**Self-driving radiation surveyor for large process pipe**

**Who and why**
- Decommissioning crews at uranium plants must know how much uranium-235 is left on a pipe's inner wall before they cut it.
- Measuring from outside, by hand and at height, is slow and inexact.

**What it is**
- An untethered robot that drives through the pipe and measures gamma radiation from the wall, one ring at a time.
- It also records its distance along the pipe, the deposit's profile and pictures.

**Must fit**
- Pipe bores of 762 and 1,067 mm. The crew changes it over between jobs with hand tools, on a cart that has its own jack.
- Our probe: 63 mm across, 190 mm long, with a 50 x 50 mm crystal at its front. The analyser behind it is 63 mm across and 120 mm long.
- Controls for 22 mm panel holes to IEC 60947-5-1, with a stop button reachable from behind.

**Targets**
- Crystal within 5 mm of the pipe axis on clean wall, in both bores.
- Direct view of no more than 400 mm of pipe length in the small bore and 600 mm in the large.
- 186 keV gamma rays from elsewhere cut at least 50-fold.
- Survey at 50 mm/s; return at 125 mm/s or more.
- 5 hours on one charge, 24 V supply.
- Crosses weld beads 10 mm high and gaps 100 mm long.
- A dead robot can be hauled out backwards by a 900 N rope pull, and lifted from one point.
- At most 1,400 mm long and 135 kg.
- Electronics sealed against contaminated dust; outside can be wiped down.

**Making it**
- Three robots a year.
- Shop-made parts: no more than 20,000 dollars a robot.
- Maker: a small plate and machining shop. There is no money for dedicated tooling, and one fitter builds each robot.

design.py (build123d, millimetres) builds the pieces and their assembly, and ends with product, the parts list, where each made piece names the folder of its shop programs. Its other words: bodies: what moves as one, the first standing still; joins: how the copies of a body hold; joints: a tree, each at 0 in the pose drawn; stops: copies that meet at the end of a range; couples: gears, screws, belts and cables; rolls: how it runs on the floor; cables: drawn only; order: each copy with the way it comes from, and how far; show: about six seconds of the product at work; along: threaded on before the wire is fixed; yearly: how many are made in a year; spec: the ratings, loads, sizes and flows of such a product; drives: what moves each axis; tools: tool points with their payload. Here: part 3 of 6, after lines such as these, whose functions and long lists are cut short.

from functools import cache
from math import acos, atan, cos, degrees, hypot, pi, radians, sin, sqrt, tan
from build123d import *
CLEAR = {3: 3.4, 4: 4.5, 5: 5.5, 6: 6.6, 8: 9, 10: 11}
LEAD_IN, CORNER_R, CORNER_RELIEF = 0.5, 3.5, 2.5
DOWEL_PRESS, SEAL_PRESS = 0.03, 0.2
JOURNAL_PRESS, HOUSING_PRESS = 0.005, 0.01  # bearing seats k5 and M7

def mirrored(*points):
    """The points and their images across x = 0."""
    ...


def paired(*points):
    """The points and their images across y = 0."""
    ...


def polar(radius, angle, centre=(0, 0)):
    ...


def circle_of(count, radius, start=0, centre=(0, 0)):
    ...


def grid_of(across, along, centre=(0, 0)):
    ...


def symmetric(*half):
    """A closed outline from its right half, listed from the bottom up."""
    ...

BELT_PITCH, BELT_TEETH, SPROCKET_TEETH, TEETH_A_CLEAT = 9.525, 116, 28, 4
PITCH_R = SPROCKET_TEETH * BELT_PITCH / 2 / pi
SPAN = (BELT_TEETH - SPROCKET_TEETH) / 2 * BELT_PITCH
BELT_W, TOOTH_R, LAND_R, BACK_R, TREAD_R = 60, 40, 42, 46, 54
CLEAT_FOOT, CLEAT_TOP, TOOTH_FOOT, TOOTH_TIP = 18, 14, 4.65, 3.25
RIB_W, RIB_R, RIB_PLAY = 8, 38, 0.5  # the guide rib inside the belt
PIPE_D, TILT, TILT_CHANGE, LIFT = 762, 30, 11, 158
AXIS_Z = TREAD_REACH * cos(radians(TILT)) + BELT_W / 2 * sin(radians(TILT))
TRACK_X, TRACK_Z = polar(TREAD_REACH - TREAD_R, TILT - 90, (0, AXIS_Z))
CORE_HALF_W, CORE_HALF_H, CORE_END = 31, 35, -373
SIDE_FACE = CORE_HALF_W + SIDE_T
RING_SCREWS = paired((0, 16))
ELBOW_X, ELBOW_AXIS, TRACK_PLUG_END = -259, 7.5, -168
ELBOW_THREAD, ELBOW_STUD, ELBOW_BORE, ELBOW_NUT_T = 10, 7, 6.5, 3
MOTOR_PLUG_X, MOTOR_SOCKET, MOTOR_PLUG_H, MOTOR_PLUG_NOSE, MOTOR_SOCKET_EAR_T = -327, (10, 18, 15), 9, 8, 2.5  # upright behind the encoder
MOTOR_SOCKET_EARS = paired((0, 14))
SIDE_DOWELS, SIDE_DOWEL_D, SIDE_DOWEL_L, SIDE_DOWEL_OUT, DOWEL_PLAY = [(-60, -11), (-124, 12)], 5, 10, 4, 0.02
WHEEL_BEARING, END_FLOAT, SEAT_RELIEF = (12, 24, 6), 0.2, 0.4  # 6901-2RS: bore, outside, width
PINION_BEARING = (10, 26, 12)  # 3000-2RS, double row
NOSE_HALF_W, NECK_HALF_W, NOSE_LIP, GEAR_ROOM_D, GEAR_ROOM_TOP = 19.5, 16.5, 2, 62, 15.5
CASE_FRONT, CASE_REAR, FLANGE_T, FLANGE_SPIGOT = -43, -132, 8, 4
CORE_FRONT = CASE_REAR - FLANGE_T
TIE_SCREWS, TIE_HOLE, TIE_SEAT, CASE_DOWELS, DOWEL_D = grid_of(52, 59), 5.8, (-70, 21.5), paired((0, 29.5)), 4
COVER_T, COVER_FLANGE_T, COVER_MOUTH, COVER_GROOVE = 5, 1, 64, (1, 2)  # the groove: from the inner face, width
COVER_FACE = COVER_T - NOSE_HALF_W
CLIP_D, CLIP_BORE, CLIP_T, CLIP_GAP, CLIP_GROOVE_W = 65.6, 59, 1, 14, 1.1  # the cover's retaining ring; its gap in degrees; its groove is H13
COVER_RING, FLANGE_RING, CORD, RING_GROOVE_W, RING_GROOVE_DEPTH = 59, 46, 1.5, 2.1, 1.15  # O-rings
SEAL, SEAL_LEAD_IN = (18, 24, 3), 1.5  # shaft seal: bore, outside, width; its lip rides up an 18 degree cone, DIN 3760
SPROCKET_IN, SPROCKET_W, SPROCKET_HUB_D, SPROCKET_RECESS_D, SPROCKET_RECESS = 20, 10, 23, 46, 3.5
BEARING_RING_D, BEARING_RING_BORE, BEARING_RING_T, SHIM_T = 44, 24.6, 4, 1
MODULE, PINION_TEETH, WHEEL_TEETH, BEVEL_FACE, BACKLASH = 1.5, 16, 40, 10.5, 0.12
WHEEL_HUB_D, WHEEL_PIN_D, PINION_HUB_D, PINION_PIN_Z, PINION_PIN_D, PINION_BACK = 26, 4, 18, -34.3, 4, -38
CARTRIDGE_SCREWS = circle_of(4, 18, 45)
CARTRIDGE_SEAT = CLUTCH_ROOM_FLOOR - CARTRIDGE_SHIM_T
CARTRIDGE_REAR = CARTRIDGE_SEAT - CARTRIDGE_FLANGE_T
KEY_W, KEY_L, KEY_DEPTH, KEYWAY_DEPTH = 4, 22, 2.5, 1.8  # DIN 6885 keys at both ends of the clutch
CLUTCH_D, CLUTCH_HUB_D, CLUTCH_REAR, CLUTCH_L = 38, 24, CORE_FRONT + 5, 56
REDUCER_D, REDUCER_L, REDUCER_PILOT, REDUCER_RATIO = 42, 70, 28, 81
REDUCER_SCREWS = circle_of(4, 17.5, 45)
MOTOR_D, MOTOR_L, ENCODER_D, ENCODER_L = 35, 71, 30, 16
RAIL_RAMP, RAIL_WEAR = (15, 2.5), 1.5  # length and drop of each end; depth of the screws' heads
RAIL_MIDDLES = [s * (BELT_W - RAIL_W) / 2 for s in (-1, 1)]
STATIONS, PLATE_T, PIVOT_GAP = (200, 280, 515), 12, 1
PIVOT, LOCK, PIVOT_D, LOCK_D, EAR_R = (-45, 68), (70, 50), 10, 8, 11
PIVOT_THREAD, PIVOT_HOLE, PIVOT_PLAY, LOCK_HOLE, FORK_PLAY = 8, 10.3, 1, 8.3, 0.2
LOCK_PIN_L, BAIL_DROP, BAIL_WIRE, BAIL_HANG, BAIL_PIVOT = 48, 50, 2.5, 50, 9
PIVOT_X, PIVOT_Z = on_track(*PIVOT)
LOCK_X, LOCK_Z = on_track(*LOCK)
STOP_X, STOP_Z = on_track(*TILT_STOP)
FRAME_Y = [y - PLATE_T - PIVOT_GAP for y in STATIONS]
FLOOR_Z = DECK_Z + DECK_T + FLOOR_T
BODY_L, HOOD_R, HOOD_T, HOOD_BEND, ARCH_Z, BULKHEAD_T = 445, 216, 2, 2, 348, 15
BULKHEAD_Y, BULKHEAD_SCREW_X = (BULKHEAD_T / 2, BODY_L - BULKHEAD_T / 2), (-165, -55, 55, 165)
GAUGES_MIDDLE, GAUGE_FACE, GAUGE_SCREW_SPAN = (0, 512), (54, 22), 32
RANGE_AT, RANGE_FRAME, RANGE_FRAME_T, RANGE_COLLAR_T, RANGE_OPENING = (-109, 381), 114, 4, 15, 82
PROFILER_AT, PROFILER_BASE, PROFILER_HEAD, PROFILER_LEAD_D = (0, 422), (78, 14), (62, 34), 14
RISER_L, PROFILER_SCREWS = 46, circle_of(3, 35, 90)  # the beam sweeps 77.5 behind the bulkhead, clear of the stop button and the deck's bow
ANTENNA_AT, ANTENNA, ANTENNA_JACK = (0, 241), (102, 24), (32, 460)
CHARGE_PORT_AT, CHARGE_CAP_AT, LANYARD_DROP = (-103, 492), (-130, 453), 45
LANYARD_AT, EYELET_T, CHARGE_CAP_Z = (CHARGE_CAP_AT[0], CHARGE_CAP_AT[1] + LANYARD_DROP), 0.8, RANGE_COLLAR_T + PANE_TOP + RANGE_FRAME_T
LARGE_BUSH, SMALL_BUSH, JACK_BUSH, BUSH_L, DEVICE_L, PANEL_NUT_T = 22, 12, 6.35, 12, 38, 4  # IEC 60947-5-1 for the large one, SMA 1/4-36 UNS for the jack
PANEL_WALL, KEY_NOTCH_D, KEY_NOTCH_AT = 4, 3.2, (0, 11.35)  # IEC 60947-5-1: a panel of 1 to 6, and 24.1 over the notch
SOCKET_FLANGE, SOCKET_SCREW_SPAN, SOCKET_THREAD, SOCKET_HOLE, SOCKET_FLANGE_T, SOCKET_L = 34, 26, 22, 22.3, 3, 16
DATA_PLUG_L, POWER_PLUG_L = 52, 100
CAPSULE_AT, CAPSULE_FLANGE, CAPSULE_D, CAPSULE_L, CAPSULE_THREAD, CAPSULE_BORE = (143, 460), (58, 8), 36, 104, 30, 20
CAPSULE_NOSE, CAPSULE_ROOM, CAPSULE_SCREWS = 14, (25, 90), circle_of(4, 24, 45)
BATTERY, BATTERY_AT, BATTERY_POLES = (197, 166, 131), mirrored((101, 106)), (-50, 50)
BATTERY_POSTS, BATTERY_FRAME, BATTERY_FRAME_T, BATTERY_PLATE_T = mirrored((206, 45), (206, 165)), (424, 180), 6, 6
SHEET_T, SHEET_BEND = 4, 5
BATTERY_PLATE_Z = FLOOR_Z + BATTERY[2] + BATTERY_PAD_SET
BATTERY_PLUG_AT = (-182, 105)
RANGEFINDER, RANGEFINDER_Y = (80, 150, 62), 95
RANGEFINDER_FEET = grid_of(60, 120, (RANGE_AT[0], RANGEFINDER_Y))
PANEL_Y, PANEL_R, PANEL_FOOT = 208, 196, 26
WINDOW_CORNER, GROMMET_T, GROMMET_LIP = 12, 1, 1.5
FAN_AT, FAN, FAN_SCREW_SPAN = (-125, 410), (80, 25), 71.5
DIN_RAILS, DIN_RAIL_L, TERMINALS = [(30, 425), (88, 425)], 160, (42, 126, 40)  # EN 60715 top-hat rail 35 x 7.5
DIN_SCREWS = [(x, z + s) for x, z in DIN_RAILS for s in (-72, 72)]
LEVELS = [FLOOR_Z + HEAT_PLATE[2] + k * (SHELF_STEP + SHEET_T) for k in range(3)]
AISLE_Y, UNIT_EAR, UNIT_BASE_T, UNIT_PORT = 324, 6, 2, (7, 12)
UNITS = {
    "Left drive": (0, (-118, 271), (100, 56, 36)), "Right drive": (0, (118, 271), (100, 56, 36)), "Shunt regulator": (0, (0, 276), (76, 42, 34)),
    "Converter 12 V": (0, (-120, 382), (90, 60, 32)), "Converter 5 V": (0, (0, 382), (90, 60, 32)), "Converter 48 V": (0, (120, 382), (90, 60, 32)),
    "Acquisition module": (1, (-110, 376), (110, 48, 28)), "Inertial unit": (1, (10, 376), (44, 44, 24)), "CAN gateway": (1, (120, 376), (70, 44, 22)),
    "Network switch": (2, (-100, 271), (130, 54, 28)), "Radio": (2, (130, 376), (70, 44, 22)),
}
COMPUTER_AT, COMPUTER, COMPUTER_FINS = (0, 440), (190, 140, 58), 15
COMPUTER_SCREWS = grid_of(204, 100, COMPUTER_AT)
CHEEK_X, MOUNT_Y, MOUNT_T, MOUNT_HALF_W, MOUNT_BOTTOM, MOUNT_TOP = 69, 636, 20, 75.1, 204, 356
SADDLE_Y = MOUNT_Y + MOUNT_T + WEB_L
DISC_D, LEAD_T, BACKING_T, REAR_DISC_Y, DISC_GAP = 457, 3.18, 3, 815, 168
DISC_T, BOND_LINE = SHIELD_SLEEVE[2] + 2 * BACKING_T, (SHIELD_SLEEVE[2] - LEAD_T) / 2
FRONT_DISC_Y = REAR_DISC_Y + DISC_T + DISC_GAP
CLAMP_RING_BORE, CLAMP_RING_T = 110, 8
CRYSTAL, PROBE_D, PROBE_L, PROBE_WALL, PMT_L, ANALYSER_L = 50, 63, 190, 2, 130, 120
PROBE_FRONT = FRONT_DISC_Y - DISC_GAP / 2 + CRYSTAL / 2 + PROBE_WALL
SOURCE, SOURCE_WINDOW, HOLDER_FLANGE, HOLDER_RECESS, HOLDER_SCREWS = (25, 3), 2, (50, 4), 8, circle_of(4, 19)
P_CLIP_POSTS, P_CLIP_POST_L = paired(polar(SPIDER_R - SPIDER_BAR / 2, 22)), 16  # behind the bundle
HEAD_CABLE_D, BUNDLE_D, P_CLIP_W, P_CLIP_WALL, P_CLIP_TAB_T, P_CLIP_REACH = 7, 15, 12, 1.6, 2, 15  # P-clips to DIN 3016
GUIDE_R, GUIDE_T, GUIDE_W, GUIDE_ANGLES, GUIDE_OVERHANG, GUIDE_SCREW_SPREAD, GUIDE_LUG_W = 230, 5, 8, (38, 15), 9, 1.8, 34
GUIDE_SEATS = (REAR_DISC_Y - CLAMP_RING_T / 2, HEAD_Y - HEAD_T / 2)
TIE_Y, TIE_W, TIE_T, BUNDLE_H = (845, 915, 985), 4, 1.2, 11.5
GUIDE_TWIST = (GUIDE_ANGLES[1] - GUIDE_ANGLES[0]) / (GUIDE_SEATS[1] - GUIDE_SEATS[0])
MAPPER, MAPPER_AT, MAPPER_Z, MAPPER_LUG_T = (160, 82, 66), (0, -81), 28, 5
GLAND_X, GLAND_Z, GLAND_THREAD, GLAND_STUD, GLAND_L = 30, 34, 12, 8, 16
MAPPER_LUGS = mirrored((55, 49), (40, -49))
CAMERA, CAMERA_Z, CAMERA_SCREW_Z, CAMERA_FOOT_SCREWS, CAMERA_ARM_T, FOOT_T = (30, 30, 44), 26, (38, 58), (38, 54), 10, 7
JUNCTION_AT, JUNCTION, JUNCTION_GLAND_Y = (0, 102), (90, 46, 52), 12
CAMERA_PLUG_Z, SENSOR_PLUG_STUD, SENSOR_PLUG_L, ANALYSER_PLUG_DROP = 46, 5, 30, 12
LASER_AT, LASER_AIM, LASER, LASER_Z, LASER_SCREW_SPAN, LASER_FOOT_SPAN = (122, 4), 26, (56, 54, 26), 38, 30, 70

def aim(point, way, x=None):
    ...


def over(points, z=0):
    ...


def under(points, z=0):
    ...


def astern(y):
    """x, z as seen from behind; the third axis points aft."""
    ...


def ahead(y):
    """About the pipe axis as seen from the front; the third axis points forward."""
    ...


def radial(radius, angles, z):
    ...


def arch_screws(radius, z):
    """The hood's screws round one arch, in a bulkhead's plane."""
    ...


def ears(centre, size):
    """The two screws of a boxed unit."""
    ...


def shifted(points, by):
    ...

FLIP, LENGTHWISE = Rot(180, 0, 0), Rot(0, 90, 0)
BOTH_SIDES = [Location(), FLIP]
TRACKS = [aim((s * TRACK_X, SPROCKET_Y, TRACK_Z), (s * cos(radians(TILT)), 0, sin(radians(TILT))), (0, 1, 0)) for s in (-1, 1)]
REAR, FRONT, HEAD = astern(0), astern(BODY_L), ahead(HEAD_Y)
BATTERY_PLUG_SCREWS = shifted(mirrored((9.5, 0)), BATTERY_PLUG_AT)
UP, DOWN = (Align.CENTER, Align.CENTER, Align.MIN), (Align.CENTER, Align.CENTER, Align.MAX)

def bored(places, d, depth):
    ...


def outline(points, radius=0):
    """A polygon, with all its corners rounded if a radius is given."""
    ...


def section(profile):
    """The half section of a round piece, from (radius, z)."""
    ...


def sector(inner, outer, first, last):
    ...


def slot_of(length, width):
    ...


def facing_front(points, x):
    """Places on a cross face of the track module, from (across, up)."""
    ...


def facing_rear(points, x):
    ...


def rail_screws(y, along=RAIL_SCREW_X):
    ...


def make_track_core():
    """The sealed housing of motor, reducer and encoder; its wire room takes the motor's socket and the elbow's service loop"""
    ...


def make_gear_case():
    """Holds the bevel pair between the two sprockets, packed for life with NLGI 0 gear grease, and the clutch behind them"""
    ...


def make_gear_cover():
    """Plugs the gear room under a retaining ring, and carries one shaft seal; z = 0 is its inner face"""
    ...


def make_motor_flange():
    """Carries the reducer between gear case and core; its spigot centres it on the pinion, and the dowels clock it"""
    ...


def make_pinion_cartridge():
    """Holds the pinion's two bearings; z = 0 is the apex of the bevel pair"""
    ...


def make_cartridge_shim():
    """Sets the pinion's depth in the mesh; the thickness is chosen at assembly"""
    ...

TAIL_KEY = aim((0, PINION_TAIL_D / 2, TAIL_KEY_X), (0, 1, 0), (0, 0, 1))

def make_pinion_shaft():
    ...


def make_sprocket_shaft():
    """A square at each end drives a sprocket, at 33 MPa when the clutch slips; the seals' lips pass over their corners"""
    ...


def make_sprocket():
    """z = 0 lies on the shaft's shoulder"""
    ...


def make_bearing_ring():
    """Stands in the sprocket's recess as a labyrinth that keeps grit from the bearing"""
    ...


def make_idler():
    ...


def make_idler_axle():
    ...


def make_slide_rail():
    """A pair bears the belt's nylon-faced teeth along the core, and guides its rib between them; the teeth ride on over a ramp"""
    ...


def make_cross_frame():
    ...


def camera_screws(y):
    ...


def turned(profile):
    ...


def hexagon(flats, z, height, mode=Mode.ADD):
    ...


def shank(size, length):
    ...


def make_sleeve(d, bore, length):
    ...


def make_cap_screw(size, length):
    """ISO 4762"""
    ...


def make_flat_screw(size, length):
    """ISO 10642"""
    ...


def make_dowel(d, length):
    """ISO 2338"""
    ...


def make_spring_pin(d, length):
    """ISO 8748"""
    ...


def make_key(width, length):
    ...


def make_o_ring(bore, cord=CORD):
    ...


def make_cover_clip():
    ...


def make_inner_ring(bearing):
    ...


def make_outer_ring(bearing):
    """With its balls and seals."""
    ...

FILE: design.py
def make_shaft_seal():
    r, rim, width = (SEAL[0] - SEAL_PRESS) / 2, (SEAL[1] + SEAL_PRESS) / 2, SEAL[2]
    return turned([(r + 0.6, 0), (rim, 0), (rim, width), (rim - 0.8, width), (rim - 0.8, 0.8), (r + 1.2, 0.8), (r + 0.7, width - 0.4), (r, width - 0.4), (r, width - 1)])


# ---------------------------------------------------------------- bought parts of the drive
def along_belt(s):
    """The place on the belt's path at s from its front tip: x points out of the belt."""
    bend = pi * PITCH_R
    turn, s = divmod(s + bend / 2, bend + SPAN)
    place = Rot(0, 0, degrees(s / PITCH_R) - 90) if s < bend else Pos(bend - s, 0) * Rot(0, 0, 90)
    return Pos(-SPAN, 0) * Rot(0, 0, 180) * place if turn % 2 else place


def make_belt():
    def lug(foot_r, foot, top_r, top):
        return outline([(foot_r, -foot / 2), (top_r, -top / 2), (top_r, top / 2), (foot_r, foot / 2)])

    with BuildPart() as belt:
        with BuildSketch():
            with Locations((-SPAN / 2, 0)):
                SlotCenterToCenter(SPAN, 2 * BACK_R)
                SlotCenterToCenter(SPAN, 2 * LAND_R, mode=Mode.SUBTRACT)
            with Locations(*(along_belt(k * BELT_PITCH) for k in range(BELT_TEETH))):
                add(lug(LAND_R + 0.2, TOOTH_FOOT, TOOTH_R, TOOTH_TIP))
            with Locations(*(along_belt(k * BELT_PITCH) for k in range(0, BELT_TEETH, TEETH_A_CLEAT))):
                add(lug(BACK_R - 1.5, CLEAT_FOOT, TREAD_R, CLEAT_TOP))
        extrude(amount=BELT_W / 2, both=True)
        with BuildSketch():
            with Locations((-SPAN / 2, 0)):
                SlotCenterToCenter(SPAN, LAND_R + BACK_R)
                SlotCenterToCenter(SPAN, 2 * RIB_R, mode=Mode.SUBTRACT)
        extrude(amount=RIB_W / 2, both=True)
    return belt.part


def bevel_teeth(teeth, mate):
    """The toothed cone of a straight bevel gear, with its apex at the origin and a gap toward +x."""
    cone = atan(teeth / mate)
    distance, virtual = MODULE * hypot(teeth, mate) / 2, MODULE * teeth / 2 / cos(cone)
    toe, base, pressure = 1 - BEVEL_FACE / distance, virtual * cos(radians(20)), radians(20)

    def heel(rise, factor=1):
        return factor * (distance * sin(cone) + rise * cos(cone)), factor * (rise * sin(cone) - distance * cos(cone))

    def flank(rise, side):
        radius = virtual + rise
        roll = acos(min(base / radius, 1))
        angle = (pi * MODULE / 2 + BACKLASH) / 2 / virtual + tan(roll) - roll - tan(pressure) + pressure
        return radius * cos(angle) - virtual, side * radius * sin(angle)

    def gap(factor):
        r, z = heel(0, factor)
        with BuildSketch(Plane((r, 0, z), x_dir=(cos(cone), 0, sin(cone)), z_dir=(-sin(cone), 0, cos(cone)))) as shape:
            with BuildLine():
                sides = [[Vector(flank(k * MODULE, s)) * factor for k in (-1.25, -0.6, 0, 0.6, 1.2)] for s in (-1, 1)]
                for side in sides:
                    Spline(*side)
                for end in (0, -1):
                    Line(sides[0][end], sides[1][end])
            make_face()
        return shape.sketch.face()

    rim = [heel(-2 * MODULE), heel(MODULE), heel(MODULE, toe), heel(-2 * MODULE, toe)]
    cutter = Solid.make_loft([gap(1.05).outer_wire(), gap(toe - 0.05).outer_wire()], ruled=True)
    with BuildPart() as gear:
        revolve(section([(0, rim[0][1]), *rim, (0, rim[-1][1])]), Axis.Z)
        with PolarLocations(0, teeth):
            add(cutter, mode=Mode.SUBTRACT)
    return gear.part


def make_bevel_pinion():
    with BuildPart() as pinion:
        add(bevel_teeth(PINION_TEETH, WHEEL_TEETH), rotation=(0, 0, 180 / PINION_TEETH))
        hub, heel = PINION_HUB_D / 2, -MODULE * WHEEL_TEETH / 2 - 1
        revolve(section([(0, PINION_BACK), (7, PINION_BACK), (7, PINION_BACK + 0.5), (hub, PINION_BACK + 0.5), (hub, heel), (0, heel)]), Axis.Z)
        bored([Location()], PINION_BEARING[0] + JOURNAL_PRESS, -PINION_BACK)
        bored([aim((hub, 0, PINION_PIN_Z), (1, 0, 0))], PINION_PIN_D, PINION_HUB_D)
    return pinion.part


def make_bevel_wheel():
    with BuildPart() as wheel:
        add(bevel_teeth(WHEEL_TEETH, PINION_TEETH))
        with Locations((0, 0, 5)):
            Cylinder(WHEEL_HUB_D / 2, 17, align=DOWN)
        bored([Pos(0, 0, 5)], SEAL[0], 2 * GEAR_ROOM_TOP)
        bored([aim((WHEEL_HUB_D / 2, 0, 0), (1, 0, 0))], WHEEL_PIN_D, WHEEL_HUB_D)
    return wheel.part


OUTPUT_D, OUTPUT_L = 12, 29  # the reducer's shaft


def make_clutch():
    """A slip clutch on one keyed hub and a jaw coupling on the other, which takes up 0.1 of offset; z = 0 is its rear face"""
    r, hub, bore, jaws = CLUTCH_D / 2, CLUTCH_HUB_D / 2, OUTPUT_D / 2, CLUTCH_L / 2 - 2
    spider = [(r, jaws), (r - 1, jaws), (r - 1, jaws + 4), (r, jaws + 4)]
    with BuildPart() as clutch:
        revolve(section([(bore, 0), (hub, 0), (hub, 13), (r, 13), *spider, (r, CLUTCH_L - 7), (hub, CLUTCH_L - 7), (hub, CLUTCH_L), (bore + LEAD_IN, CLUTCH_L), (bore, CLUTCH_L - LEAD_IN)]), Axis.Z)
        Box(KEY_W, bore + KEYWAY_DEPTH, CLUTCH_L, align=(Align.CENTER, Align.MIN, Align.MIN), mode=Mode.SUBTRACT)
    return clutch.part


def make_reducer_case():
    """z = 0 is its front face"""
    with BuildPart() as case:
        revolve(section([(OUTPUT_D / 2 + 0.05, 3), (REDUCER_PILOT / 2 - 0.02, 3), (REDUCER_PILOT / 2 - 0.02, 0), (REDUCER_D / 2, 0), (REDUCER_D / 2, -REDUCER_L), (6, -REDUCER_L), (6, 4 - REDUCER_L), (17, 4 - REDUCER_L), (17, -16), (OUTPUT_D / 2 + 0.05, -16)]), Axis.Z)
        bored(over(REDUCER_SCREWS), 4, 10)
    return case.part


def make_reducer_output():
    """The planet carriers and the keyed shaft"""
    with BuildPart() as output:
        revolve(section([(0, OUTPUT_L), (OUTPUT_D / 2, OUTPUT_L), (OUTPUT_D / 2, -16.1), (16.5, -16.1), (16.5, 4.1 - REDUCER_L), (5.5, 4.1 - REDUCER_L), (5.5, 17 - REDUCER_L), (0, 17 - REDUCER_L)]), Axis.Z)
        with Locations(aim((0, OUTPUT_D / 2 - KEY_DEPTH, OUTPUT_L - KEY_L / 2 - 1), (0, 1, 0), (0, 0, 1))):
            add(make_key(KEY_W, KEY_L))
    return output.part


def make_motor_stator():
    """z = 0 is its front face"""
    return turned([(2.05, 0), (MOTOR_D / 2, 0), (MOTOR_D / 2, -MOTOR_L), (2.05, -MOTOR_L), (2.05, 7 - MOTOR_L), (13, 7 - MOTOR_L), (13, -6), (2.05, -6)])


def make_motor_rotor():
    """With the reducer's first sun wheel"""
    tail = -MOTOR_L - ENCODER_L + 4
    return turned([(0, 16), (5.4, 16), (5.4, 5), (2, 5), (2, -6.1), (12.5, -6.1), (12.5, -50), (6, -50), (6, 7.1 - MOTOR_L), (2, 7.1 - MOTOR_L), (2, tail), (0, tail)])


def make_encoder():
    r = ENCODER_D / 2
    return turned([(3, 0), (r, 0), (r, -ENCODER_L), (0, -ENCODER_L), (0, 2 - ENCODER_L), (r - 2, 2 - ENCODER_L), (r - 2, -2), (3, -2)])


def make_encoder_disc():
    return turned([(2, -5), (4, -5), (4, -9), (11, -9), (11, -10), (2, -10)])

def make_track_elbow():
    """A brass elbow on a hollow stud, with a nut behind the side plate; z = 0 lies in the plate's recess."""
    with BuildPart() as elbow:
        with Locations((2, 0)):
            Box(32, 18, 2 * ELBOW_AXIS + 1, align=UP)
        chamfer(elbow.edges().filter_by(Axis.X).group_by(Axis.Z)[-1], 1.5)
        with Locations((0, 0, 2 * ELBOW_AXIS + 1)):
            Cylinder(4, 1, align=UP)
        Cylinder(ELBOW_THREAD / 2, ELBOW_STUD, align=DOWN)
        with Locations(aim((18, 0, ELBOW_AXIS), (1, 0, 0))):
            Cylinder(7.3, 10, align=UP)
        bored([FLIP * Pos(0, 0, ELBOW_STUD)], ELBOW_BORE, ELBOW_STUD + 9)
        bored([aim((28, 0, ELBOW_AXIS), (1, 0, 0))], 10, 8)
    return elbow.part


def plug_nose(mode, grip=0):
    """Keyed by a chamfered corner, and held by friction."""
    length, width, height = MOTOR_SOCKET
    with BuildSketch(Plane.XY.offset(height)) as nose:
        Rectangle(length - 3 + grip, width - 3 + grip)
        chamfer(nose.vertices().group_by(Axis.X)[0].sort_by(Axis.Y)[0], 2)
    extrude(nose.sketch, amount=-MOTOR_PLUG_NOSE, mode=mode)


def make_motor_socket():
    """Ends the leads of motor and encoder, and passes down the motor's bore ahead of them; z = 0 lies on the wire room's floor"""
    with BuildPart() as socket:
        extrude(Rot(0, 0, 90) * slot_of(2 * MOTOR_SOCKET_EARS[1][1] + 8, 8), amount=MOTOR_SOCKET_EAR_T)
        Box(*MOTOR_SOCKET, align=UP)
        plug_nose(Mode.SUBTRACT)
        bored(over(MOTOR_SOCKET_EARS, MOTOR_SOCKET_EAR_T), CLEAR[3], MOTOR_SOCKET_EAR_T)
    return socket.part


def make_motor_plug():
    """Ends the elbow's service loop"""
    length, width, height = MOTOR_SOCKET
    with BuildPart() as plug:
        with Locations((0, 0, height)):
            Box(length - 1, width - 1, MOTOR_PLUG_H, align=UP)
        plug_nose(Mode.ADD, grip=0.04)
    return plug.part


def make_track_plug():
    length = TRACK_PLUG_END - ELBOW_X - 28
    return turned([(0, -8), (5, -8), (5, 0), (7, 0), (7, 0.6 * length), (5, 0.8 * length), (5, length), (0, length)])


SHOULDER_L, TILT_STOP_THREAD_L = PLATE_T + PIVOT_GAP + PIVOT_PLAY, 9.5


def make_shoulder_screw(d, size, length):
    """Its shoulder seats on one plate and leaves the next free to swing"""
    r, (head, height, key) = d / 2 - 0.025, {6: (10, 4.5, 3), 10: (16, 7, 5)}[d]
    with BuildPart() as screw:
        revolve(section([*shank(size, SHOULDER_L + length), (size / 2, -SHOULDER_L), (r - 0.3, -SHOULDER_L), (r, 0.3 - SHOULDER_L), (r, 0), (head / 2, 0), (head / 2, height - 0.6), (head / 2 - 0.6, height), (0, height)]), Axis.Z)
        hexagon(key, height, -0.6 * height, Mode.SUBTRACT)
    return screw.part


def make_lock_pin():
    """z = 0 is the underside of its head."""
    r = LOCK_D / 2
    with BuildPart() as pin:
        revolve(section([(0, -LOCK_PIN_L), (r - 1, -LOCK_PIN_L), (r, 1 - LOCK_PIN_L), (r, 0), (6.5, 0), (6.5, 12), (5.5, 13), (0, 13)]), Axis.Z)
        with Locations(*over(paired((0, r + 2)), 4)):
            Box(14, 4, 10, align=UP, mode=Mode.SUBTRACT)
        bored([aim((0, r, BAIL_PIVOT), (0, 1, 0))], BAIL_WIRE + 0.2, LOCK_D)
    return pin.part


def make_lock_bail():
    """The spring wire that swings in the pin's head and snaps over its tip; it hangs toward +x."""
    near, far, side = BAIL_PIVOT, 3 - LOCK_PIN_L, LOCK_D / 2 + BAIL_WIRE / 2 + 0.1
    with BuildPart() as bail:
        with BuildLine(Plane.XZ.offset(-side)):
            FilletPolyline((-2, near), (BAIL_DROP, near), (BAIL_DROP, far), (0, far), radius=(near - far) / 2 - 2)
        with BuildSketch(Plane.YZ.offset(-2)):
            with Locations((side, near)):
                Circle(BAIL_WIRE / 2)
        sweep()
        with Locations(aim((0, side, near), (0, 1, 0))):
            Cylinder(BAIL_WIRE / 2 - 0.1, 2 * side, align=DOWN)
        with Locations(aim((0, -side, near), (0, 1, 0))):
            Cylinder(BAIL_WIRE / 2 + 0.5, 1.5)
        with BuildSketch(Plane.XY.offset(far)):
            Circle(side + BAIL_WIRE / 2 + 0.1)
            Circle(LOCK_D / 2, mode=Mode.SUBTRACT)
            Rectangle(2 * LOCK_D, LOCK_D - 0.6, align=(Align.MAX, Align.CENTER), mode=Mode.SUBTRACT)
        extrude(amount=BAIL_WIRE / 2 + 0.1, both=True)
    return bail.part


# ---------------------------------------------------------------- bought parts of the body; z points out of the panel
def panel_device(bush, head):
    """A lamp or switch on a threaded bush, from the profile of its head; the large ones have a lug against turning."""
    r = bush / 2
    with BuildPart() as device:
        revolve(section([(0, -DEVICE_L), (r - 1, -DEVICE_L), (r - 1, -BUSH_L), (r, -BUSH_L), (r, 0), *head]), Axis.Z)
        if bush == LARGE_BUSH:
            with Locations(KEY_NOTCH_AT):
                Cylinder(KEY_NOTCH_D / 2 - 0.2, PANEL_WALL - 1, align=DOWN)
    return device.part


def make_stop_button():
    with BuildPart() as button:
        add(panel_device(LARGE_BUSH, [(16, 0), (16, 10), (11, 12), (11, 24), (28, 24), (28, 40), (0, 40)]))
        fillet(button.edges().group_by(Axis.Z)[-1], 9)
    return button.part


def make_main_switch():
    with BuildPart() as switch:
        add(panel_device(LARGE_BUSH, [(18, 0), (18, 6), (22, 8), (22, 26), (0, 26)]))
        fillet(switch.edges().group_by(Axis.Z)[-1], 6)
    return switch.part


def make_charge_switch():
    with BuildPart() as switch:
        add(panel_device(LARGE_BUSH, [(22, 0), (22, 5), (19, 8), (0, 8)]))
        extrude(Pos(0, 0, 8) * Rot(0, 0, 45) * slot_of(34, 9), amount=13)
    return switch.part


def make_jog_switch():
    with BuildPart() as switch:
        add(panel_device(SMALL_BUSH, [(10, 0), (10, 5), (6, 9), (4, 28), (0, 28)]))
        fillet(switch.edges().group_by(Axis.Z)[-1], 3)
    return switch.part


def make_lamp():
    with BuildPart() as lamp:
        add(panel_device(SMALL_BUSH, [(8.5, 0), (8.5, 2), (6, 3), (6, 8), (0, 8)]))
        fillet(lamp.edges().group_by(Axis.Z)[-1], 4)
    return lamp.part


def make_antenna_jack():
    return panel_device(JACK_BUSH, [(5, 0), (5, 12), (3, 13), (3, 18), (0, 18)])


def make_antenna():
    d, height = ANTENNA
    with BuildPart() as puck:
        Cylinder(d / 2, height, align=UP)
        fillet(puck.edges().group_by(Axis.Z)[-1], 8)
        Cylinder(3, 7, align=DOWN)
    return puck.part


def make_gauge():
    """z = 0 lies on the bulkhead's inner face; the bar of ten segments stands under the pane."""
    with BuildPart() as gauge:
        with BuildSketch():
            RectangleRounded(GAUGE_FACE[0] + 6, GAUGE_SCREW_SPAN + 10, 3)
        extrude(amount=-3)
        with BuildSketch(Plane.XY.offset(-12)):
            RectangleRounded(*GAUGE_FACE, 4)
        extrude(amount=12 + BULKHEAD_T - 2)
        with Locations((0, 0, BULKHEAD_T - 2)), GridLocations(4.6, 0, 10, 1):
            Box(3.6, 10, 1.5, align=UP)
        bored(over(paired((0, GAUGE_SCREW_SPAN / 2))), CLEAR[3], 3)
    return gauge.part


def make_profiler_base():
    d, height = PROFILER_BASE
    with BuildPart() as base:
        revolve(section([(0, 0), (d / 2, 0), (d / 2, 5), (d / 2 - 8, 5), (d / 2 - 8, height), (6.05, height), (6.05, 6), (12, 6), (12, 2), (0, 2)]), Axis.Z)
        bored(over(PROFILER_SCREWS, 5), CLEAR[3], 5)
    return base.part


def make_profiler_head():
    (d, height), seat = PROFILER_HEAD, PROFILER_BASE[1] + 0.5
    with BuildPart() as head:
        revolve(section([(0, 2.1), (11.9, 2.1), (11.9, 5.9), (6, 5.9), (6, seat), (d / 2, seat), (d / 2, seat + height), (0, seat + height)]), Axis.Z)
        fillet(head.edges().group_by(Axis.Z)[-1], 5)
        bored(radial(d / 2, [66], seat + height / 2), 14, 5)
        bored(radial(d / 2, [114], seat + height / 2), 8, 5)
    return head.part


def make_socket():
    r = SOCKET_THREAD / 2
    with BuildPart() as socket:
        with BuildSketch():
            RectangleRounded(SOCKET_FLANGE, SOCKET_FLANGE, 4)
        extrude(amount=SOCKET_FLANGE_T)
        revolve(section([(0, -BULKHEAD_T - 5), (r - 0.5, -BULKHEAD_T - 5), (r - 0.5, 1), (r, 1), (r, SOCKET_L), (r - 2, SOCKET_L), (r - 2, 6), (0, 6)]), Axis.Z)
        with Locations((0, 0, 6)), PolarLocations(5, 6):
            Cylinder(0.8, 7, align=UP)
        bored(over(grid_of(SOCKET_SCREW_SPAN, SOCKET_SCREW_SPAN), SOCKET_FLANGE_T), CLEAR[3], SOCKET_FLANGE_T)
    return socket.part


COUPLING_Z = 7


def coupling(d, tail):
    """A fluted ring that screws onto a socket, with what follows it."""
    r, end = SOCKET_THREAD / 2, SOCKET_L + 12
    with BuildPart() as plug:
        revolve(section([(0, SOCKET_L), (r, SOCKET_L), (r, COUPLING_Z), (d / 2, COUPLING_Z), (d / 2, end), *tail]), Axis.Z)
        with Locations((0, 0, COUPLING_Z + 4)), PolarLocations(d / 2 + 0.6, 10):
            Cylinder(1.6, end - COUPLING_Z - 4, align=UP, mode=Mode.SUBTRACT)
    return plug.part


def make_data_plug():
    return coupling(30, [(11, 29), (11, 35), (8, 36), (8, 41), (10, 42), (10, 49), (6, DATA_PLUG_L), (0, DATA_PLUG_L)])


def make_power_plug():
    return coupling(31, [(13, 29), (13, 44), (14, 45), (14, 52), (12.5, 53), (12.5, POWER_PLUG_L), (0, POWER_PLUG_L)])


def make_socket_cap():
    return coupling(29, [(12, 30), (0, 30)])


def make_charge_cap():
    """Hangs on its lanyard while the port is open."""
    return turned([(0.7, 6), (SOCKET_THREAD / 2, 6), (SOCKET_THREAD / 2, 0), (21, 0), (21, 7), (19, 9), (4, 9), (3, 12), (0.7, 12)])


def make_cap_lanyard():
    """A wire rope from an eyelet at the origin to a ferrule inside the cap."""
    start, ferrule, mouth = (0, 8, 1.4), (0, -LANYARD_DROP, CHARGE_CAP_Z + 6), (0, -LANYARD_DROP, CHARGE_CAP_Z + 13)
    with BuildPart() as lanyard:
        with BuildLine():
            Spline(start, (3, 20, 16), (9, 8, 38), (9, -14, 46), (5, -34, 45), mouth, tangents=((0, 1, 0), (0, 0, -1)), tangent_scalars=(1, 1))
            Line(mouth, ferrule)
        with BuildSketch(Plane(start, z_dir=(0, 1, 0))):
            Circle(0.6)
        sweep()
        with Locations((0, 7, 0)):
            Box(2.8, 5, 2.8, align=UP)
        with Locations(ferrule):
            Cylinder(1.5, 2, align=DOWN)
        extrude(Pos(0, 2) * Rot(0, 0, 90) * slot_of(11, 7), amount=EYELET_T)
        bored([Pos(0, 0, EYELET_T)], CLEAR[3], EYELET_T)
    return lanyard.part


HOIST_BUSH_L, HOIST_ROD, HOIST_W, HOIST_DROP = 26, 10, 40, 70


def make_hoist_ring():
    """A swivel hoist ring, hanging from its bush."""
    with BuildPart() as ring:
        revolve(section([(5.25, 0), (17, 0), (17, 6), (15, 7), (15, HOIST_BUSH_L - 3), (12, HOIST_BUSH_L), (5.25, HOIST_BUSH_L)]), Axis.Z)
        with BuildLine(Plane.XY.offset(HOIST_BUSH_L / 2 + 1)):
            FilletPolyline((-HOIST_W / 2, 0), *mirrored((HOIST_W / 2, -HOIST_DROP)), (HOIST_W / 2, 0), radius=HOIST_W / 2 - 1)
        with BuildSketch(Plane.XZ):
            with Locations((-HOIST_W / 2, HOIST_BUSH_L / 2 + 1)):
                Circle(HOIST_ROD / 2)
        sweep()
        with Locations((0, 0, HOIST_BUSH_L / 2 + 1)):
            Cylinder(8, HOIST_W + HOIST_ROD + 2, rotation=(0, 90, 0))
        bored([Pos(0, 0, HOIST_BUSH_L)], 10.5, HOIST_BUSH_L)
    return ring.part


def make_stick_socket():
    with BuildPart() as socket:
        Cylinder(CAPSULE_BORE / 2 - 0.05, CAPSULE_FLANGE[1] + CAPSULE_NOSE, align=UP)
        with Locations((0, 0, CAPSULE_FLANGE[1] + CAPSULE_NOSE)):
            Box(12, 4.5, 12, align=DOWN, mode=Mode.SUBTRACT)  # USB type A
    return socket.part


def make_data_stick():
    with BuildPart() as stick:
        Box(12, 4.5, 12, align=DOWN)
        extrude(slot_of(18, 8), amount=45)
    return stick.part


POLE_Z, POLE_D, POLE_L, POLE_THREAD_L = 100, 16, 4, 12
POLES = [aim((x, BATTERY[1] / 2 + POLE_L, POLE_Z), (0, 1, 0), (-1, 0, 0)) for x in BATTERY_POLES]
LUG_T, LUG_BARREL, LUG_END, BOOT_WALL, BOOT_END = 2, 8, 26, 2, 30


def make_battery():
    """Lies on its side, with its poles forward."""
    with BuildPart() as battery:
        Box(*BATTERY, align=UP)
        fillet(battery.edges().filter_by(Axis.Y), 3)
        with Locations(*POLES):
            Cylinder(POLE_D / 2, POLE_L, align=DOWN)
        bored(POLES, 6, POLE_THREAD_L)
    return battery.part


def make_pole_lug():
    """z = 0 lies on the pole, and the barrel points up along y"""
    with BuildPart() as lug:
        extrude(Pos(0, 5) * Rot(0, 0, 90) * slot_of(22, 12), amount=LUG_T)
        with Locations(aim((0, LUG_END, LUG_BARREL / 2), (0, 1, 0))):
            Cylinder(LUG_BARREL / 2 - 0.2, 15, align=DOWN)
        bored([Pos(0, 0, LUG_T)], 6.4, LUG_T)
    return lug.part


def make_pole_boot():
    """Covers pole, lug and bolt, and grips the pole's sides"""
    room, length, height = POLE_D - 0.4, BOOT_END + POLE_D / 2 + BOOT_WALL, POLE_L + LUG_BARREL + BOOT_WALL
    middle = Pos(0, BOOT_END - length / 2, -POLE_L) * Rot(0, 0, 90)
    with BuildPart() as boot:
        with BuildSketch(middle):
            RectangleRounded(length, room + 2 * BOOT_WALL, 6)
        extrude(amount=height)
        with BuildSketch(middle):
            RectangleRounded(length - 2 * BOOT_WALL, room, 4)
        extrude(amount=height - BOOT_WALL, mode=Mode.SUBTRACT)
        bored([aim((0, BOOT_END, LUG_BARREL / 2), (0, 1, 0))], 6.4, BOOT_WALL + 1)
    return boot.part


def make_grommet(width, height):
    """An edge strip round a cable window; z = 0 is the middle of the sheet"""
    with BuildPart() as grommet:
        for grow, thickness, mode in ((GROMMET_LIP, SHEET_T + 2 * GROMMET_T, Mode.ADD), (-GROMMET_T, SHEET_T + 2 * GROMMET_T, Mode.SUBTRACT)):
            with BuildSketch():
                RectangleRounded(width + 2 * grow, height + 2 * grow, WINDOW_CORNER + grow)
            extrude(amount=thickness / 2, both=True, mode=mode)
        with BuildSketch():
            Rectangle(2 * width, 2 * height)
            RectangleRounded(width, height, WINDOW_CORNER, mode=Mode.SUBTRACT)
        extrude(amount=SHEET_T / 2, both=True, mode=Mode.SUBTRACT)
    return grommet.part


BATTERY_PLUG = (36, 82, 17)


def make_battery_plug():
    with BuildPart() as plug:
        with BuildSketch():
            RectangleRounded(*BATTERY_PLUG[:2], 3)
        extrude(amount=BATTERY_PLUG[2])
        with Locations((0, 0, BATTERY_PLUG[2])), GridLocations(0, 48, 1, 2):
            Box(24, 20, 1.5, align=DOWN, mode=Mode.SUBTRACT)
        bored(over(shifted(BATTERY_PLUG_SCREWS, (-BATTERY_PLUG_AT[0], -BATTERY_PLUG_AT[1])), BATTERY_PLUG[2]), CLEAR[3], BATTERY_PLUG[2])
    return plug.part


RANGEFINDER_HOLES = shifted(RANGEFINDER_FEET, (-RANGE_AT[0], -RANGEFINDER_Y))


def make_rangefinder():
    width, length, height = RANGEFINDER
    with BuildPart() as finder:
        Box(width, length, height, align=UP)
        chamfer(finder.edges().filter_by(Axis.Y).group_by(Axis.Z)[-1], 10)
        bored([aim((0, -length / 2, height / 2 - 4), (0, -1, 0))], 44, 3)
        with Locations((0, -length / 4, height)):
            Box(44, 40, 1, align=DOWN, mode=Mode.SUBTRACT)
        bored(under(RANGEFINDER_HOLES), 4, 12)
    return finder.part


def boxed_unit(size, fins=0):
    """A case on an eared base, with its terminals toward +y."""
    length, width, height = size
    with BuildPart() as unit:
        with BuildSketch():
            RectangleRounded(length + 4 * UNIT_EAR, width, 3)
        extrude(amount=UNIT_BASE_T)
        Box(length, width, height, align=UP)
        chamfer(unit.edges().filter_by(Axis.X).group_by(Axis.Z)[-1], 2)
        with Locations((0, width / 2, height / 2)):
            Box(0.8 * length, UNIT_PORT[0], UNIT_PORT[1], align=(Align.CENTER, Align.MIN, Align.CENTER))
        if fins:
            with Locations((0, 0, height)), GridLocations(length / (fins + 1), 0, fins, 1):
                Box(length / (fins + 1) / 2, width, 6, align=DOWN, mode=Mode.SUBTRACT)
        bored(over(ears((0, 0), size), UNIT_BASE_T), CLEAR[4], UNIT_BASE_T)
    return unit.part


def make_computer():
    """Its machined back lies on the bulkhead; the ports stand under the fins."""
    width, height, depth = COMPUTER
    with BuildPart() as computer:
        Box(width + 28, height - 20, 3, align=UP)
        Box(width, height, depth, align=UP)
        with Locations((0, 16, depth)), GridLocations(width / (COMPUTER_FINS + 1), 0, COMPUTER_FINS, 1):
            Box(8, height - 32, 14, align=DOWN, mode=Mode.SUBTRACT)
        with Locations((0, 16 - height / 2, depth)), GridLocations(22, 0, 8, 1):
            Box(16, 14, 2, align=UP)
        bored(over(shifted(COMPUTER_SCREWS, (0, -COMPUTER_AT[1])), 3), CLEAR[4], 3)
    return computer.part


def make_fan():
    size, depth = FAN
    with BuildPart() as fan:
        with BuildSketch():
            RectangleRounded(size, size, 4)
            Circle(size / 2 - 2, mode=Mode.SUBTRACT)
        extrude(amount=depth)
        Cylinder(16, depth - 2, align=UP)
        with PolarLocations(0, 2):
            Box(size - 2, 4, 2, align=UP, rotation=(0, 0, 45))
        with Locations((0, 0, depth / 2)), PolarLocations(25, 7):
            Box(22, 17, 1.2, rotation=(40, 0, 0))
        bored(over(grid_of(FAN_SCREW_SPAN, FAN_SCREW_SPAN), depth), CLEAR[4], depth)
    return fan.part


DIN_W, DIN_H = 35, 7.5


def make_din_rail():
    with BuildPart() as rail:
        with BuildSketch(Plane.XZ):
            add(outline(symmetric((13.5, 0), (13.5, DIN_H - 1), (DIN_W / 2, DIN_H - 1), (DIN_W / 2, DIN_H), (12.5, DIN_H), (12.5, 1))))
        extrude(amount=DIN_RAIL_L / 2, both=True)
        bored(over([(0, z - DIN_RAILS[0][1]) for _, z in DIN_SCREWS[:2]], 1), CLEAR[4], 1)
    return rail.part


def make_terminal_strip():
    """Twenty-one terminals, clipped over the rail's lips."""
    width, length, height = TERMINALS
    with BuildPart() as strip:
        with BuildSketch(Plane.XZ):
            add(outline(symmetric((DIN_W / 2, DIN_H), (DIN_W / 2, DIN_H - 1), (DIN_W / 2 - 0.6, DIN_H - 1), (DIN_W / 2, DIN_H - 3), (width / 2, DIN_H - 3), (width / 2, height - 6), (width / 2 - 6, height), (width / 2 - 6, height + DIN_H))))
        extrude(amount=length / 2, both=True)
        with Locations((0, 0, height + DIN_H)), GridLocations(0, 6, 1, 20):
            Box(width, 0.8, 3, align=DOWN, mode=Mode.SUBTRACT)
    return strip.part


# ---------------------------------------------------------------- bought parts of detector and head
def make_probe_can():
    """The light-tight can and magnetic shield; z = 0 is its front face"""
    r, room = PROBE_D / 2, CRYSTAL / 2 + 0.5
    return turned([(0, 0), (r - 1, 0), (r, -2), (r, -PROBE_L), (room + 3, -PROBE_L), (room + 3, -CRYSTAL - PROBE_WALL), (room, -CRYSTAL - PROBE_WALL), (room, -PROBE_WALL), (0, -PROBE_WALL)])


def make_crystal():
    with BuildPart() as crystal:
        Cylinder(CRYSTAL / 2, CRYSTAL, align=DOWN)
    return crystal.part


PMT_SOCKET = PROBE_L - PROBE_WALL - CRYSTAL


def make_photomultiplier():
    """Glass envelope, base and 14 pins; z = 0 is the cathode"""
    r, glass = CRYSTAL / 2, PMT_L - 28
    with BuildPart() as tube:
        revolve(section([(0, 0), (r, 0), (r, -glass), (r + 3.4, -glass), (r + 3.4, -PMT_L), (0, -PMT_L)]), Axis.Z)
        with Locations((0, 0, -PMT_L)), PolarLocations(19, 14):
            Cylinder(1.2, PMT_SOCKET - PMT_L + 8, align=DOWN)
    return tube.part


ANALYSER_SOCKET = Pos(0, -ANALYSER_PLUG_DROP, -ANALYSER_L) * FLIP


def make_analyser():
    """Plugs onto the photomultiplier; z = 0 is its socket's face"""
    with BuildPart() as analyser:
        Cylinder(PROBE_D / 2, ANALYSER_L, align=DOWN)
        chamfer(analyser.edges().group_by(Axis.Z)[0], 2)
        bored(over(circle_of(14, 19)), 2.4, 9)
        bored([ANALYSER_SOCKET], GLAND_THREAD, SENSOR_PLUG_STUD + 1)
    return analyser.part


def make_check_source():
    with BuildPart() as source:
        Cylinder(SOURCE[0] / 2, SOURCE[1], align=UP)
    return source.part


def make_cable_tie():
    """Drawn tight round the guide and its three cables, where the guide crosses the x axis."""
    half, wall, top = GUIDE_W / 2 + 0.01, degrees(TIE_T / GUIDE_R), GUIDE_R + GUIDE_T + BUNDLE_H
    with BuildSketch() as band:
        add(sector(GUIDE_R - TIE_T, top + TIE_T, -half - wall, half + wall))
        fillet(band.vertices().group_by(Axis.X)[-1], 3)
        with Locations((top + TIE_T + 1.5, 0)):
            Rectangle(4, 6)
        add(sector(GUIDE_R - 0.02, top, -half, half), mode=Mode.SUBTRACT)
    with BuildPart() as tie:
        add(Solid.extrude_linear_with_rotation(band.face(), (0, 0, 0), (0, 0, TIE_W), GUIDE_TWIST * TIE_W))
    return tie.part


def make_bundle_tie():
    """Drawn tight round the three cables where they hang free."""
    with BuildPart() as tie:
        with BuildSketch():
            Circle(BUNDLE_D / 2 + TIE_T)
            with Locations((0, BUNDLE_D / 2 + TIE_T + 1.5)):
                Rectangle(6, 4)
            Circle(BUNDLE_D / 2, mode=Mode.SUBTRACT)
        extrude(amount=TIE_W / 2, both=True)
    return tie.part


P_CLIP_EYE = (P_CLIP_REACH, BUNDLE_D / 2 + P_CLIP_WALL)


def make_cable_clip():
    """Its tab lies on z = 0 round the screw, and the bundle runs along y."""
    with BuildPart() as clip:
        with BuildSketch(Plane.XZ):
            with Locations(P_CLIP_EYE):
                Circle(P_CLIP_EYE[1])
            Rectangle(P_CLIP_REACH, P_CLIP_TAB_T, align=Align.MIN)
            with Locations(P_CLIP_EYE):
                Circle(BUNDLE_D / 2, mode=Mode.SUBTRACT)
        extrude(amount=P_CLIP_W / 2, both=True)
        Cylinder(P_CLIP_W / 2, P_CLIP_TAB_T, align=UP)
        bored([Pos(0, 0, P_CLIP_TAB_T)], 5.3, P_CLIP_TAB_T)
    return clip.part


def make_led():
    """A power LED on its star board."""
    with BuildPart() as led:
        hexagon(19, 0, 1.6)
        bored(over(circle_of(6, 11), 1.6), 4, 1.6)
        with Locations((0, 0, 1.6)):
            Cylinder(4, 2, align=UP)
        with Locations((0, 0, 3.6)):
            Sphere(2.8, arc_size1=0, align=UP)
    return led.part


CAMERA_SOCKET = aim((CAMERA[0] / 2, 0, CAMERA_PLUG_Z), (1, 0, 0))


def make_camera():
    with BuildPart() as camera:
        with Locations((0, 0, CAMERA_Z)):
            Box(*CAMERA, align=UP)
        chamfer(camera.edges().filter_by(Axis.Z), 2)
        bored([Pos(0, 0, CAMERA_Z + CAMERA[2])], 25.4, 5)  # C mount
        bored(camera_screws(CAMERA[1] / 2), 3, 7.5)
        bored([CAMERA_SOCKET], GLAND_THREAD, SENSOR_PLUG_STUD + 1)  # M12 connector, IEC 61076-2-109
    return camera.part


def make_sensor_plug():
    """Screws into the camera or the analyser, and grips its cable"""
    r, end = GLAND_THREAD / 2, SENSOR_PLUG_L
    return turned([(0, -SENSOR_PLUG_STUD), (r, -SENSOR_PLUG_STUD), (r, 0), (7.5, 0), (7.5, 9), (6.5, 10), (6.5, end - 8), (5, end), (0, end)])


def make_lens():
    """The fisheye; z = 0 is its C-mount flange."""
    with BuildPart() as lens:
        with BuildSketch(Plane.XZ):
            with BuildLine():
                Polyline((0, 87), (0, -4), (12.7, -4), (12.7, 0), (15, 0), (15, 30), (17, 30), (17, 42), (15, 42), (15, 50), (16.5, 50), (16.5, 64), (27, 70), (27, 82), (23, 82), (20, 80))
                RadiusArc((20, 80), (0, 87), -33)
            make_face()
        revolve(axis=Axis.Z)
    return lens.part


MAPPER_GLANDS = [aim((x, MAPPER[1] / 2, GLAND_Z), (0, 1, 0)) for x in (GLAND_X, -GLAND_X)]  # Ethernet, supply
JUNCTION_GLAND = aim((JUNCTION[0] / 2, JUNCTION_GLAND_Y, GLAND_Z), (1, 0, 0))


def make_junction_box():
    with BuildPart() as box:
        add(boxed_unit(JUNCTION))
        bored([JUNCTION_GLAND], GLAND_THREAD, GLAND_STUD + 2)
    return box.part


def make_gland():
    with BuildPart() as gland:
        hexagon(15, 0, 4)
        revolve(section([(0, -GLAND_STUD), (GLAND_THREAD / 2, -GLAND_STUD), (GLAND_THREAD / 2, 4), (7.5, 5), (7.5, GLAND_L - 3), (5.5, GLAND_L), (0, GLAND_L)]), Axis.Z)
        bored([Pos(0, 0, GLAND_L)], 7.2, GLAND_L + GLAND_STUD)
    return gland.part


def make_mapper():
    width, height, depth = MAPPER
    with BuildPart() as mapper:
        with BuildSketch():
            RectangleRounded(width, height, 5)
        extrude(amount=depth - 10)
        with Locations(*((0, s * height / 2, depth / 2 - 2) for s in (-1, 1))), GridLocations(10, 0, 14, 1):
            Box(5, 8, depth - 24, mode=Mode.SUBTRACT)
        with BuildSketch():
            with Locations(*((x, 0.9 * y) for x, y in MAPPER_LUGS)):
                RectangleRounded(14, 22, 4)
        extrude(amount=MAPPER_LUG_T)
        bored(over(MAPPER_LUGS, MAPPER_LUG_T), CLEAR[4], MAPPER_LUG_T)
        with Locations(*MAPPER_GLANDS):
            Cylinder(9, 5, align=DOWN)
        bored(MAPPER_GLANDS, GLAND_THREAD, GLAND_STUD + 2)
    return mapper.part


def make_mapper_face():
    """The lens between two windows of infrared emitters; seams run from it to the inner screws."""
    width, height, _ = MAPPER
    with BuildPart() as face:
        with BuildSketch():
            RectangleRounded(width, height, 5)
        extrude(amount=10)
        chamfer(face.edges().group_by(Axis.Z)[-1], 2)
        bored([Pos(0, 0, 10)], 50, 2)
        bored([Pos(0, 0, 8)], 40, 2)
        with Locations(*over(mirrored((52, 0)), 10)):
            Box(44, 58, 1, align=DOWN, mode=Mode.SUBTRACT)
            with GridLocations(18, 17, 2, 3):
                Cylinder(2, 2.5, align=DOWN, mode=Mode.SUBTRACT)
        inner_screws = grid_of(56, 70)
        bored(over(grid_of(148, 70) + inner_screws, 10), 5, 2)
        with Locations(*(aim((x / 2, y / 2, 10), (0, 0, 1), (x, y, 0)) for x, y in inner_screws)):
            Box(hypot(*inner_screws[0]) / 2, 1, 0.6, align=(Align.MIN, Align.CENTER, Align.MAX), mode=Mode.SUBTRACT)
    return face.part


def make_point_laser():
    """Its beam leaves toward -y; z = 0 lies on the bracket."""
    width, length, thickness = LASER
    with BuildPart() as laser:
        Box(width, length, thickness, align=UP)
        chamfer(laser.edges().filter_by(Axis.Z), 3)
        with Locations((0, -length / 2, thickness / 2)):
            Box(width - 14, 2, thickness - 8, mode=Mode.SUBTRACT)
        with Locations(*over(mirrored((width / 2, 0)), thickness / 2)):
            Box(1.6, length - 22, 9, mode=Mode.SUBTRACT)
        bored(over(paired((0, LASER_SCREW_SPAN / 2)), thickness), CLEAR[4], thickness)
    return laser.part


# ---------------------------------------------------------------- places in the product
def on_tracks(*places):
    return [track * place for track in TRACKS for place in places]


def both_sides(*places):
    return on_tracks(*(side * place for side in BOTH_SIDES for place in places))


def lengthwise(x):
    return Pos(x, 0) * LENGTHWISE


def lock_place(side, station):
    """The head of a pin through bracket and cross frame: behind the rearmost station, before the front one."""
    y, way = (STATIONS[station] + PLATE_T / 2, 1) if station else (FRAME_Y[0] - PLATE_T / 2, -1)
    hang = polar(1, -BAIL_HANG)
    return aim((side * LOCK_X, y, LOCK_Z), (0, way, 0), (side * hang[0], 0, hang[1]))


def bundle_place(k):
    """On the head's cable bundle, with z along it."""
    run = [Vector(p) for p in BUNDLE[max(k - 1, 0):k + 2]]
    along = sum(((b - a).normalized() for a, b in zip(run, run[1:])), Vector())
    return aim(BUNDLE[k], along, Vector(0, along.Z, -along.Y).cross(along))


def unit_place(name):
    level, (x, y), _ = UNITS[name]
    return Pos(x, y, LEVELS[level]) * Rot(0, 0, 180 * (y > AISLE_Y))


MOTOR_FRONT = CORE_FRONT - REDUCER_L
IDLER = Pos(-SPAN, 0)
SIDES = (-1, 1)
BRACKETS = [aim((s * TRACK_X, y, TRACK_Z), (0, -s, 0), (s * cos(radians(TILT)), 0, sin(radians(TILT)))) for s in SIDES for y in STATIONS]
PIVOTS = [aim((s * PIVOT_X, y + PLATE_T / 2 + PIVOT_PLAY, PIVOT_Z), (0, 1, 0)) for s in SIDES for y in STATIONS]
LOCK_PINS = [lock_place(s, k) for s in SIDES for k in (0, 2)]
TILT_STOPS = [aim((s * STOP_X, STATIONS[0] - PLATE_T / 2 - SHOULDER_L, STOP_Z), (0, -1, 0)) for s in SIDES]
RISER, RANGE_WINDOW = REAR * Pos(PROFILER_AT), REAR * Pos(*RANGE_AT, RANGE_COLLAR_T)
BATTERY_POLE_PLACES = [battery * p for battery in over(BATTERY_AT, FLOOR_Z) for p in POLES]
PANEL, MOUNT, SADDLE, TUBE, PROBE = astern(PANEL_Y), astern(MOUNT_Y), astern(SADDLE_Y), ahead(MOUNT_Y), ahead(PROBE_FRONT)
CAPS = [astern(y + MOUNT_T) * Pos(0, AXIS_Z) for y in (MOUNT_Y, SADDLE_Y)]
HUBS = [ahead(REAR_DISC_Y + DISC_T), ahead(FRONT_DISC_Y) * Rot(0, 180, 0)]
SPIDER, GUIDE = ahead(REAR_DISC_Y - CLAMP_RING_T), ahead(GUIDE_SEATS[0] - GUIDE_OVERHANG)
CABLE_CLIPS = [aim((SPIDER * Pos(*post, -P_CLIP_POST_L)).position, (0, -1, 0), (1, 0, 0)) for post in P_CLIP_POSTS]
# The head's three cables as one bundle: the slack loop that the detector's lift needs, then through both clips. Hanging limp, the loop stays 50 off the belt.
BUNDLE = [
    (-150, 612, 384), (-150, 626, 354), (-150, 643, 312), (-152, 682, 238), (-156, 714, 190), (-162, 744, 176), (-170, 771, 196), (-176, 781, 230),
    *(tuple((clip * Pos(P_CLIP_EYE[0], s * P_CLIP_W, P_CLIP_EYE[1])).position) for clip in CABLE_CLIPS for s in (-1, 1)),
]
BUNDLE_TIES, BUNDLE_LIFTED = (2, 4), 3  # the points that have a tie; the first that rises with the detector
ANALYSER_PLUG = PROBE * Pos(0, 0, -PROBE_L) * ANALYSER_SOCKET
CAPSULE = FRONT * Pos(CAPSULE_AT) * FLIP
BATTERY_DECK = BATTERY_PLATE_Z + BATTERY_PLATE_T
HOOD_SCREWS = [astern(y) * p for y in BULKHEAD_Y for p in arch_screws(HOOD_R, 0)]

if __name__ == "__main__":
    sprocket, shim, cross_frame = make_sprocket(), make_sleeve(16, WHEEL_BEARING[0] + 0.1, SHIM_T), make_cross_frame()
    wheel_inner, wheel_outer = make_inner_ring(WHEEL_BEARING), make_outer_ring(WHEEL_BEARING)
    socket, lamp, converter = make_socket(), make_lamp(), boxed_unit(UNITS["Converter 5 V"][2], fins=9)

    def each(piece, places):
        return [place * piece for place in places]

    assembly = Compound(children=[
        *each(make_gear_case(), TRACKS),  # Gear case
        *each(make_gear_cover(), on_tracks(Pos(0, 0, COVER_FACE))),  # Gear cover
        *each(make_cover_clip(), on_tracks(Pos(0, 0, -NOSE_HALF_W - CLIP_T))),  # Cover clip

        *each(make_o_ring(COVER_RING), on_tracks(Pos(0, 0, COVER_FACE - COVER_GROOVE[0] - COVER_GROOVE[1] / 2))),  # Cover O-ring
        *each(make_dowel(SIDE_DOWEL_D, SIDE_DOWEL_L), both_sides(*over(SIDE_DOWELS, CORE_HALF_W + SIDE_DOWEL_OUT - SIDE_DOWEL_L))),  # Side dowel
        *each(make_shaft_seal(), on_tracks(Pos(0, 0, GEAR_ROOM_TOP + SEAL[2]) * FLIP, Pos(0, 0, COVER_FACE - SEAL[2]))),  # Shaft seal
        *each(make_sprocket_shaft(), TRACKS),  # Sprocket shaft
        *each(make_bevel_wheel(), on_tracks(FLIP)),  # Bevel wheel
        *each(make_spring_pin(WHEEL_PIN_D, WHEEL_HUB_D - 2), on_tracks(aim((1 - WHEEL_HUB_D / 2, 0, 0), (1, 0, 0)))),  # Wheel pin
        *each(sprocket, both_sides(Pos(0, 0, SPROCKET_IN))),  # Sprocket
        *each(shim, both_sides(Pos(0, 0, SPROCKET_IN + SPROCKET_W))),  # Sprocket shim
        *each(wheel_inner, both_sides(Pos(0, 0, CORE_HALF_W))),  # Sprocket bearing inner
        *each(wheel_outer, both_sides(Pos(0, 0, CORE_HALF_W))),  # Sprocket bearing outer
        *each(make_bearing_ring(), both_sides(Pos(0, 0, CORE_HALF_W - BEARING_RING_T))),  # Bearing ring
        *each(make_flat_screw(4, 12), both_sides(*over(RING_SCREWS, SIDE_FACE))),  # Ring screw
        *each(make_pinion_cartridge(), on_tracks(LENGTHWISE)),  # Pinion cartridge
        *each(make_cartridge_shim(), on_tracks(lengthwise(CARTRIDGE_SEAT))),  # Cartridge shim
        *each(make_cap_screw(3, 10), on_tracks(*facing_rear(CARTRIDGE_SCREWS, CARTRIDGE_REAR))),  # Cartridge screw
        *each(make_inner_ring(PINION_BEARING), on_tracks(lengthwise(PINION_BACK - PINION_BEARING[2]), lengthwise(CARTRIDGE_REAR))),  # Pinion bearing inner
        *each(make_outer_ring(PINION_BEARING), on_tracks(lengthwise(PINION_BACK - PINION_BEARING[2]), lengthwise(CARTRIDGE_REAR))),  # Pinion bearing outer
        *each(make_pinion_shaft(), on_tracks(LENGTHWISE)),  # Pinion shaft
        *each(make_bevel_pinion(), on_tracks(LENGTHWISE)),  # Bevel pinion
        *each(make_spring_pin(PINION_PIN_D, PINION_HUB_D - 2), on_tracks(Pos(PINION_PIN_Z, 0, 1 - PINION_HUB_D / 2))),  # Pinion pin
        *each(make_key(KEY_W, KEY_L), on_tracks(LENGTHWISE * TAIL_KEY * Pos(0, 0, -KEY_DEPTH))),  # Clutch key
        *each(make_clutch(), on_tracks(lengthwise(CLUTCH_REAR))),  # Clutch
        *each(make_motor_flange(), on_tracks(lengthwise(CORE_FRONT))),  # Motor flange
        *each(make_dowel(DOWEL_D, 20), on_tracks(*facing_front(CASE_DOWELS, CORE_FRONT + FLANGE_T / 2 - 10))),  # Flange dowel
        *each(make_o_ring(FLANGE_RING), on_tracks(lengthwise(CASE_REAR - RING_GROOVE_DEPTH / 2), lengthwise(CORE_FRONT + RING_GROOVE_DEPTH / 2))),  # Flange O-ring
        *each(make_cap_screw(4, 20), on_tracks(*facing_front(REDUCER_SCREWS, CASE_REAR + FLANGE_SPIGOT))),  # Reducer screw
        *each(make_reducer_case(), on_tracks(lengthwise(CORE_FRONT))),  # Reducer case
        *each(make_reducer_output(), on_tracks(lengthwise(CORE_FRONT))),  # Reducer output
        *each(make_motor_stator(), on_tracks(lengthwise(MOTOR_FRONT))),  # Motor stator
        *each(make_motor_rotor(), on_tracks(lengthwise(MOTOR_FRONT))),  # Motor rotor
        *each(make_encoder(), on_tracks(lengthwise(MOTOR_FRONT - MOTOR_L))),  # Encoder
        *each(make_encoder_disc(), on_tracks(lengthwise(MOTOR_FRONT - MOTOR_L))),  # Encoder disc
        *each(make_track_core(), TRACKS),  # Track core
        *each(make_cap_screw(5, 80), on_tracks(*facing_front(TIE_SCREWS, TIE_SEAT[0]))),  # Tie screw
        *each(make_slide_rail(), both_sides(*(aim((0, CORE_HALF_H, z), (0, 1, 0), (1, 0, 0)) for z in RAIL_MIDDLES))),  # Slide rail
        *each(make_flat_screw(3, 10), on_tracks(*rail_screws(TOOTH_R - RAIL_WEAR))),  # Rail screw
        *each(make_idler(), on_tracks(IDLER)),  # Idler
        *each(make_idler_axle(), on_tracks(IDLER)),  # Idler axle
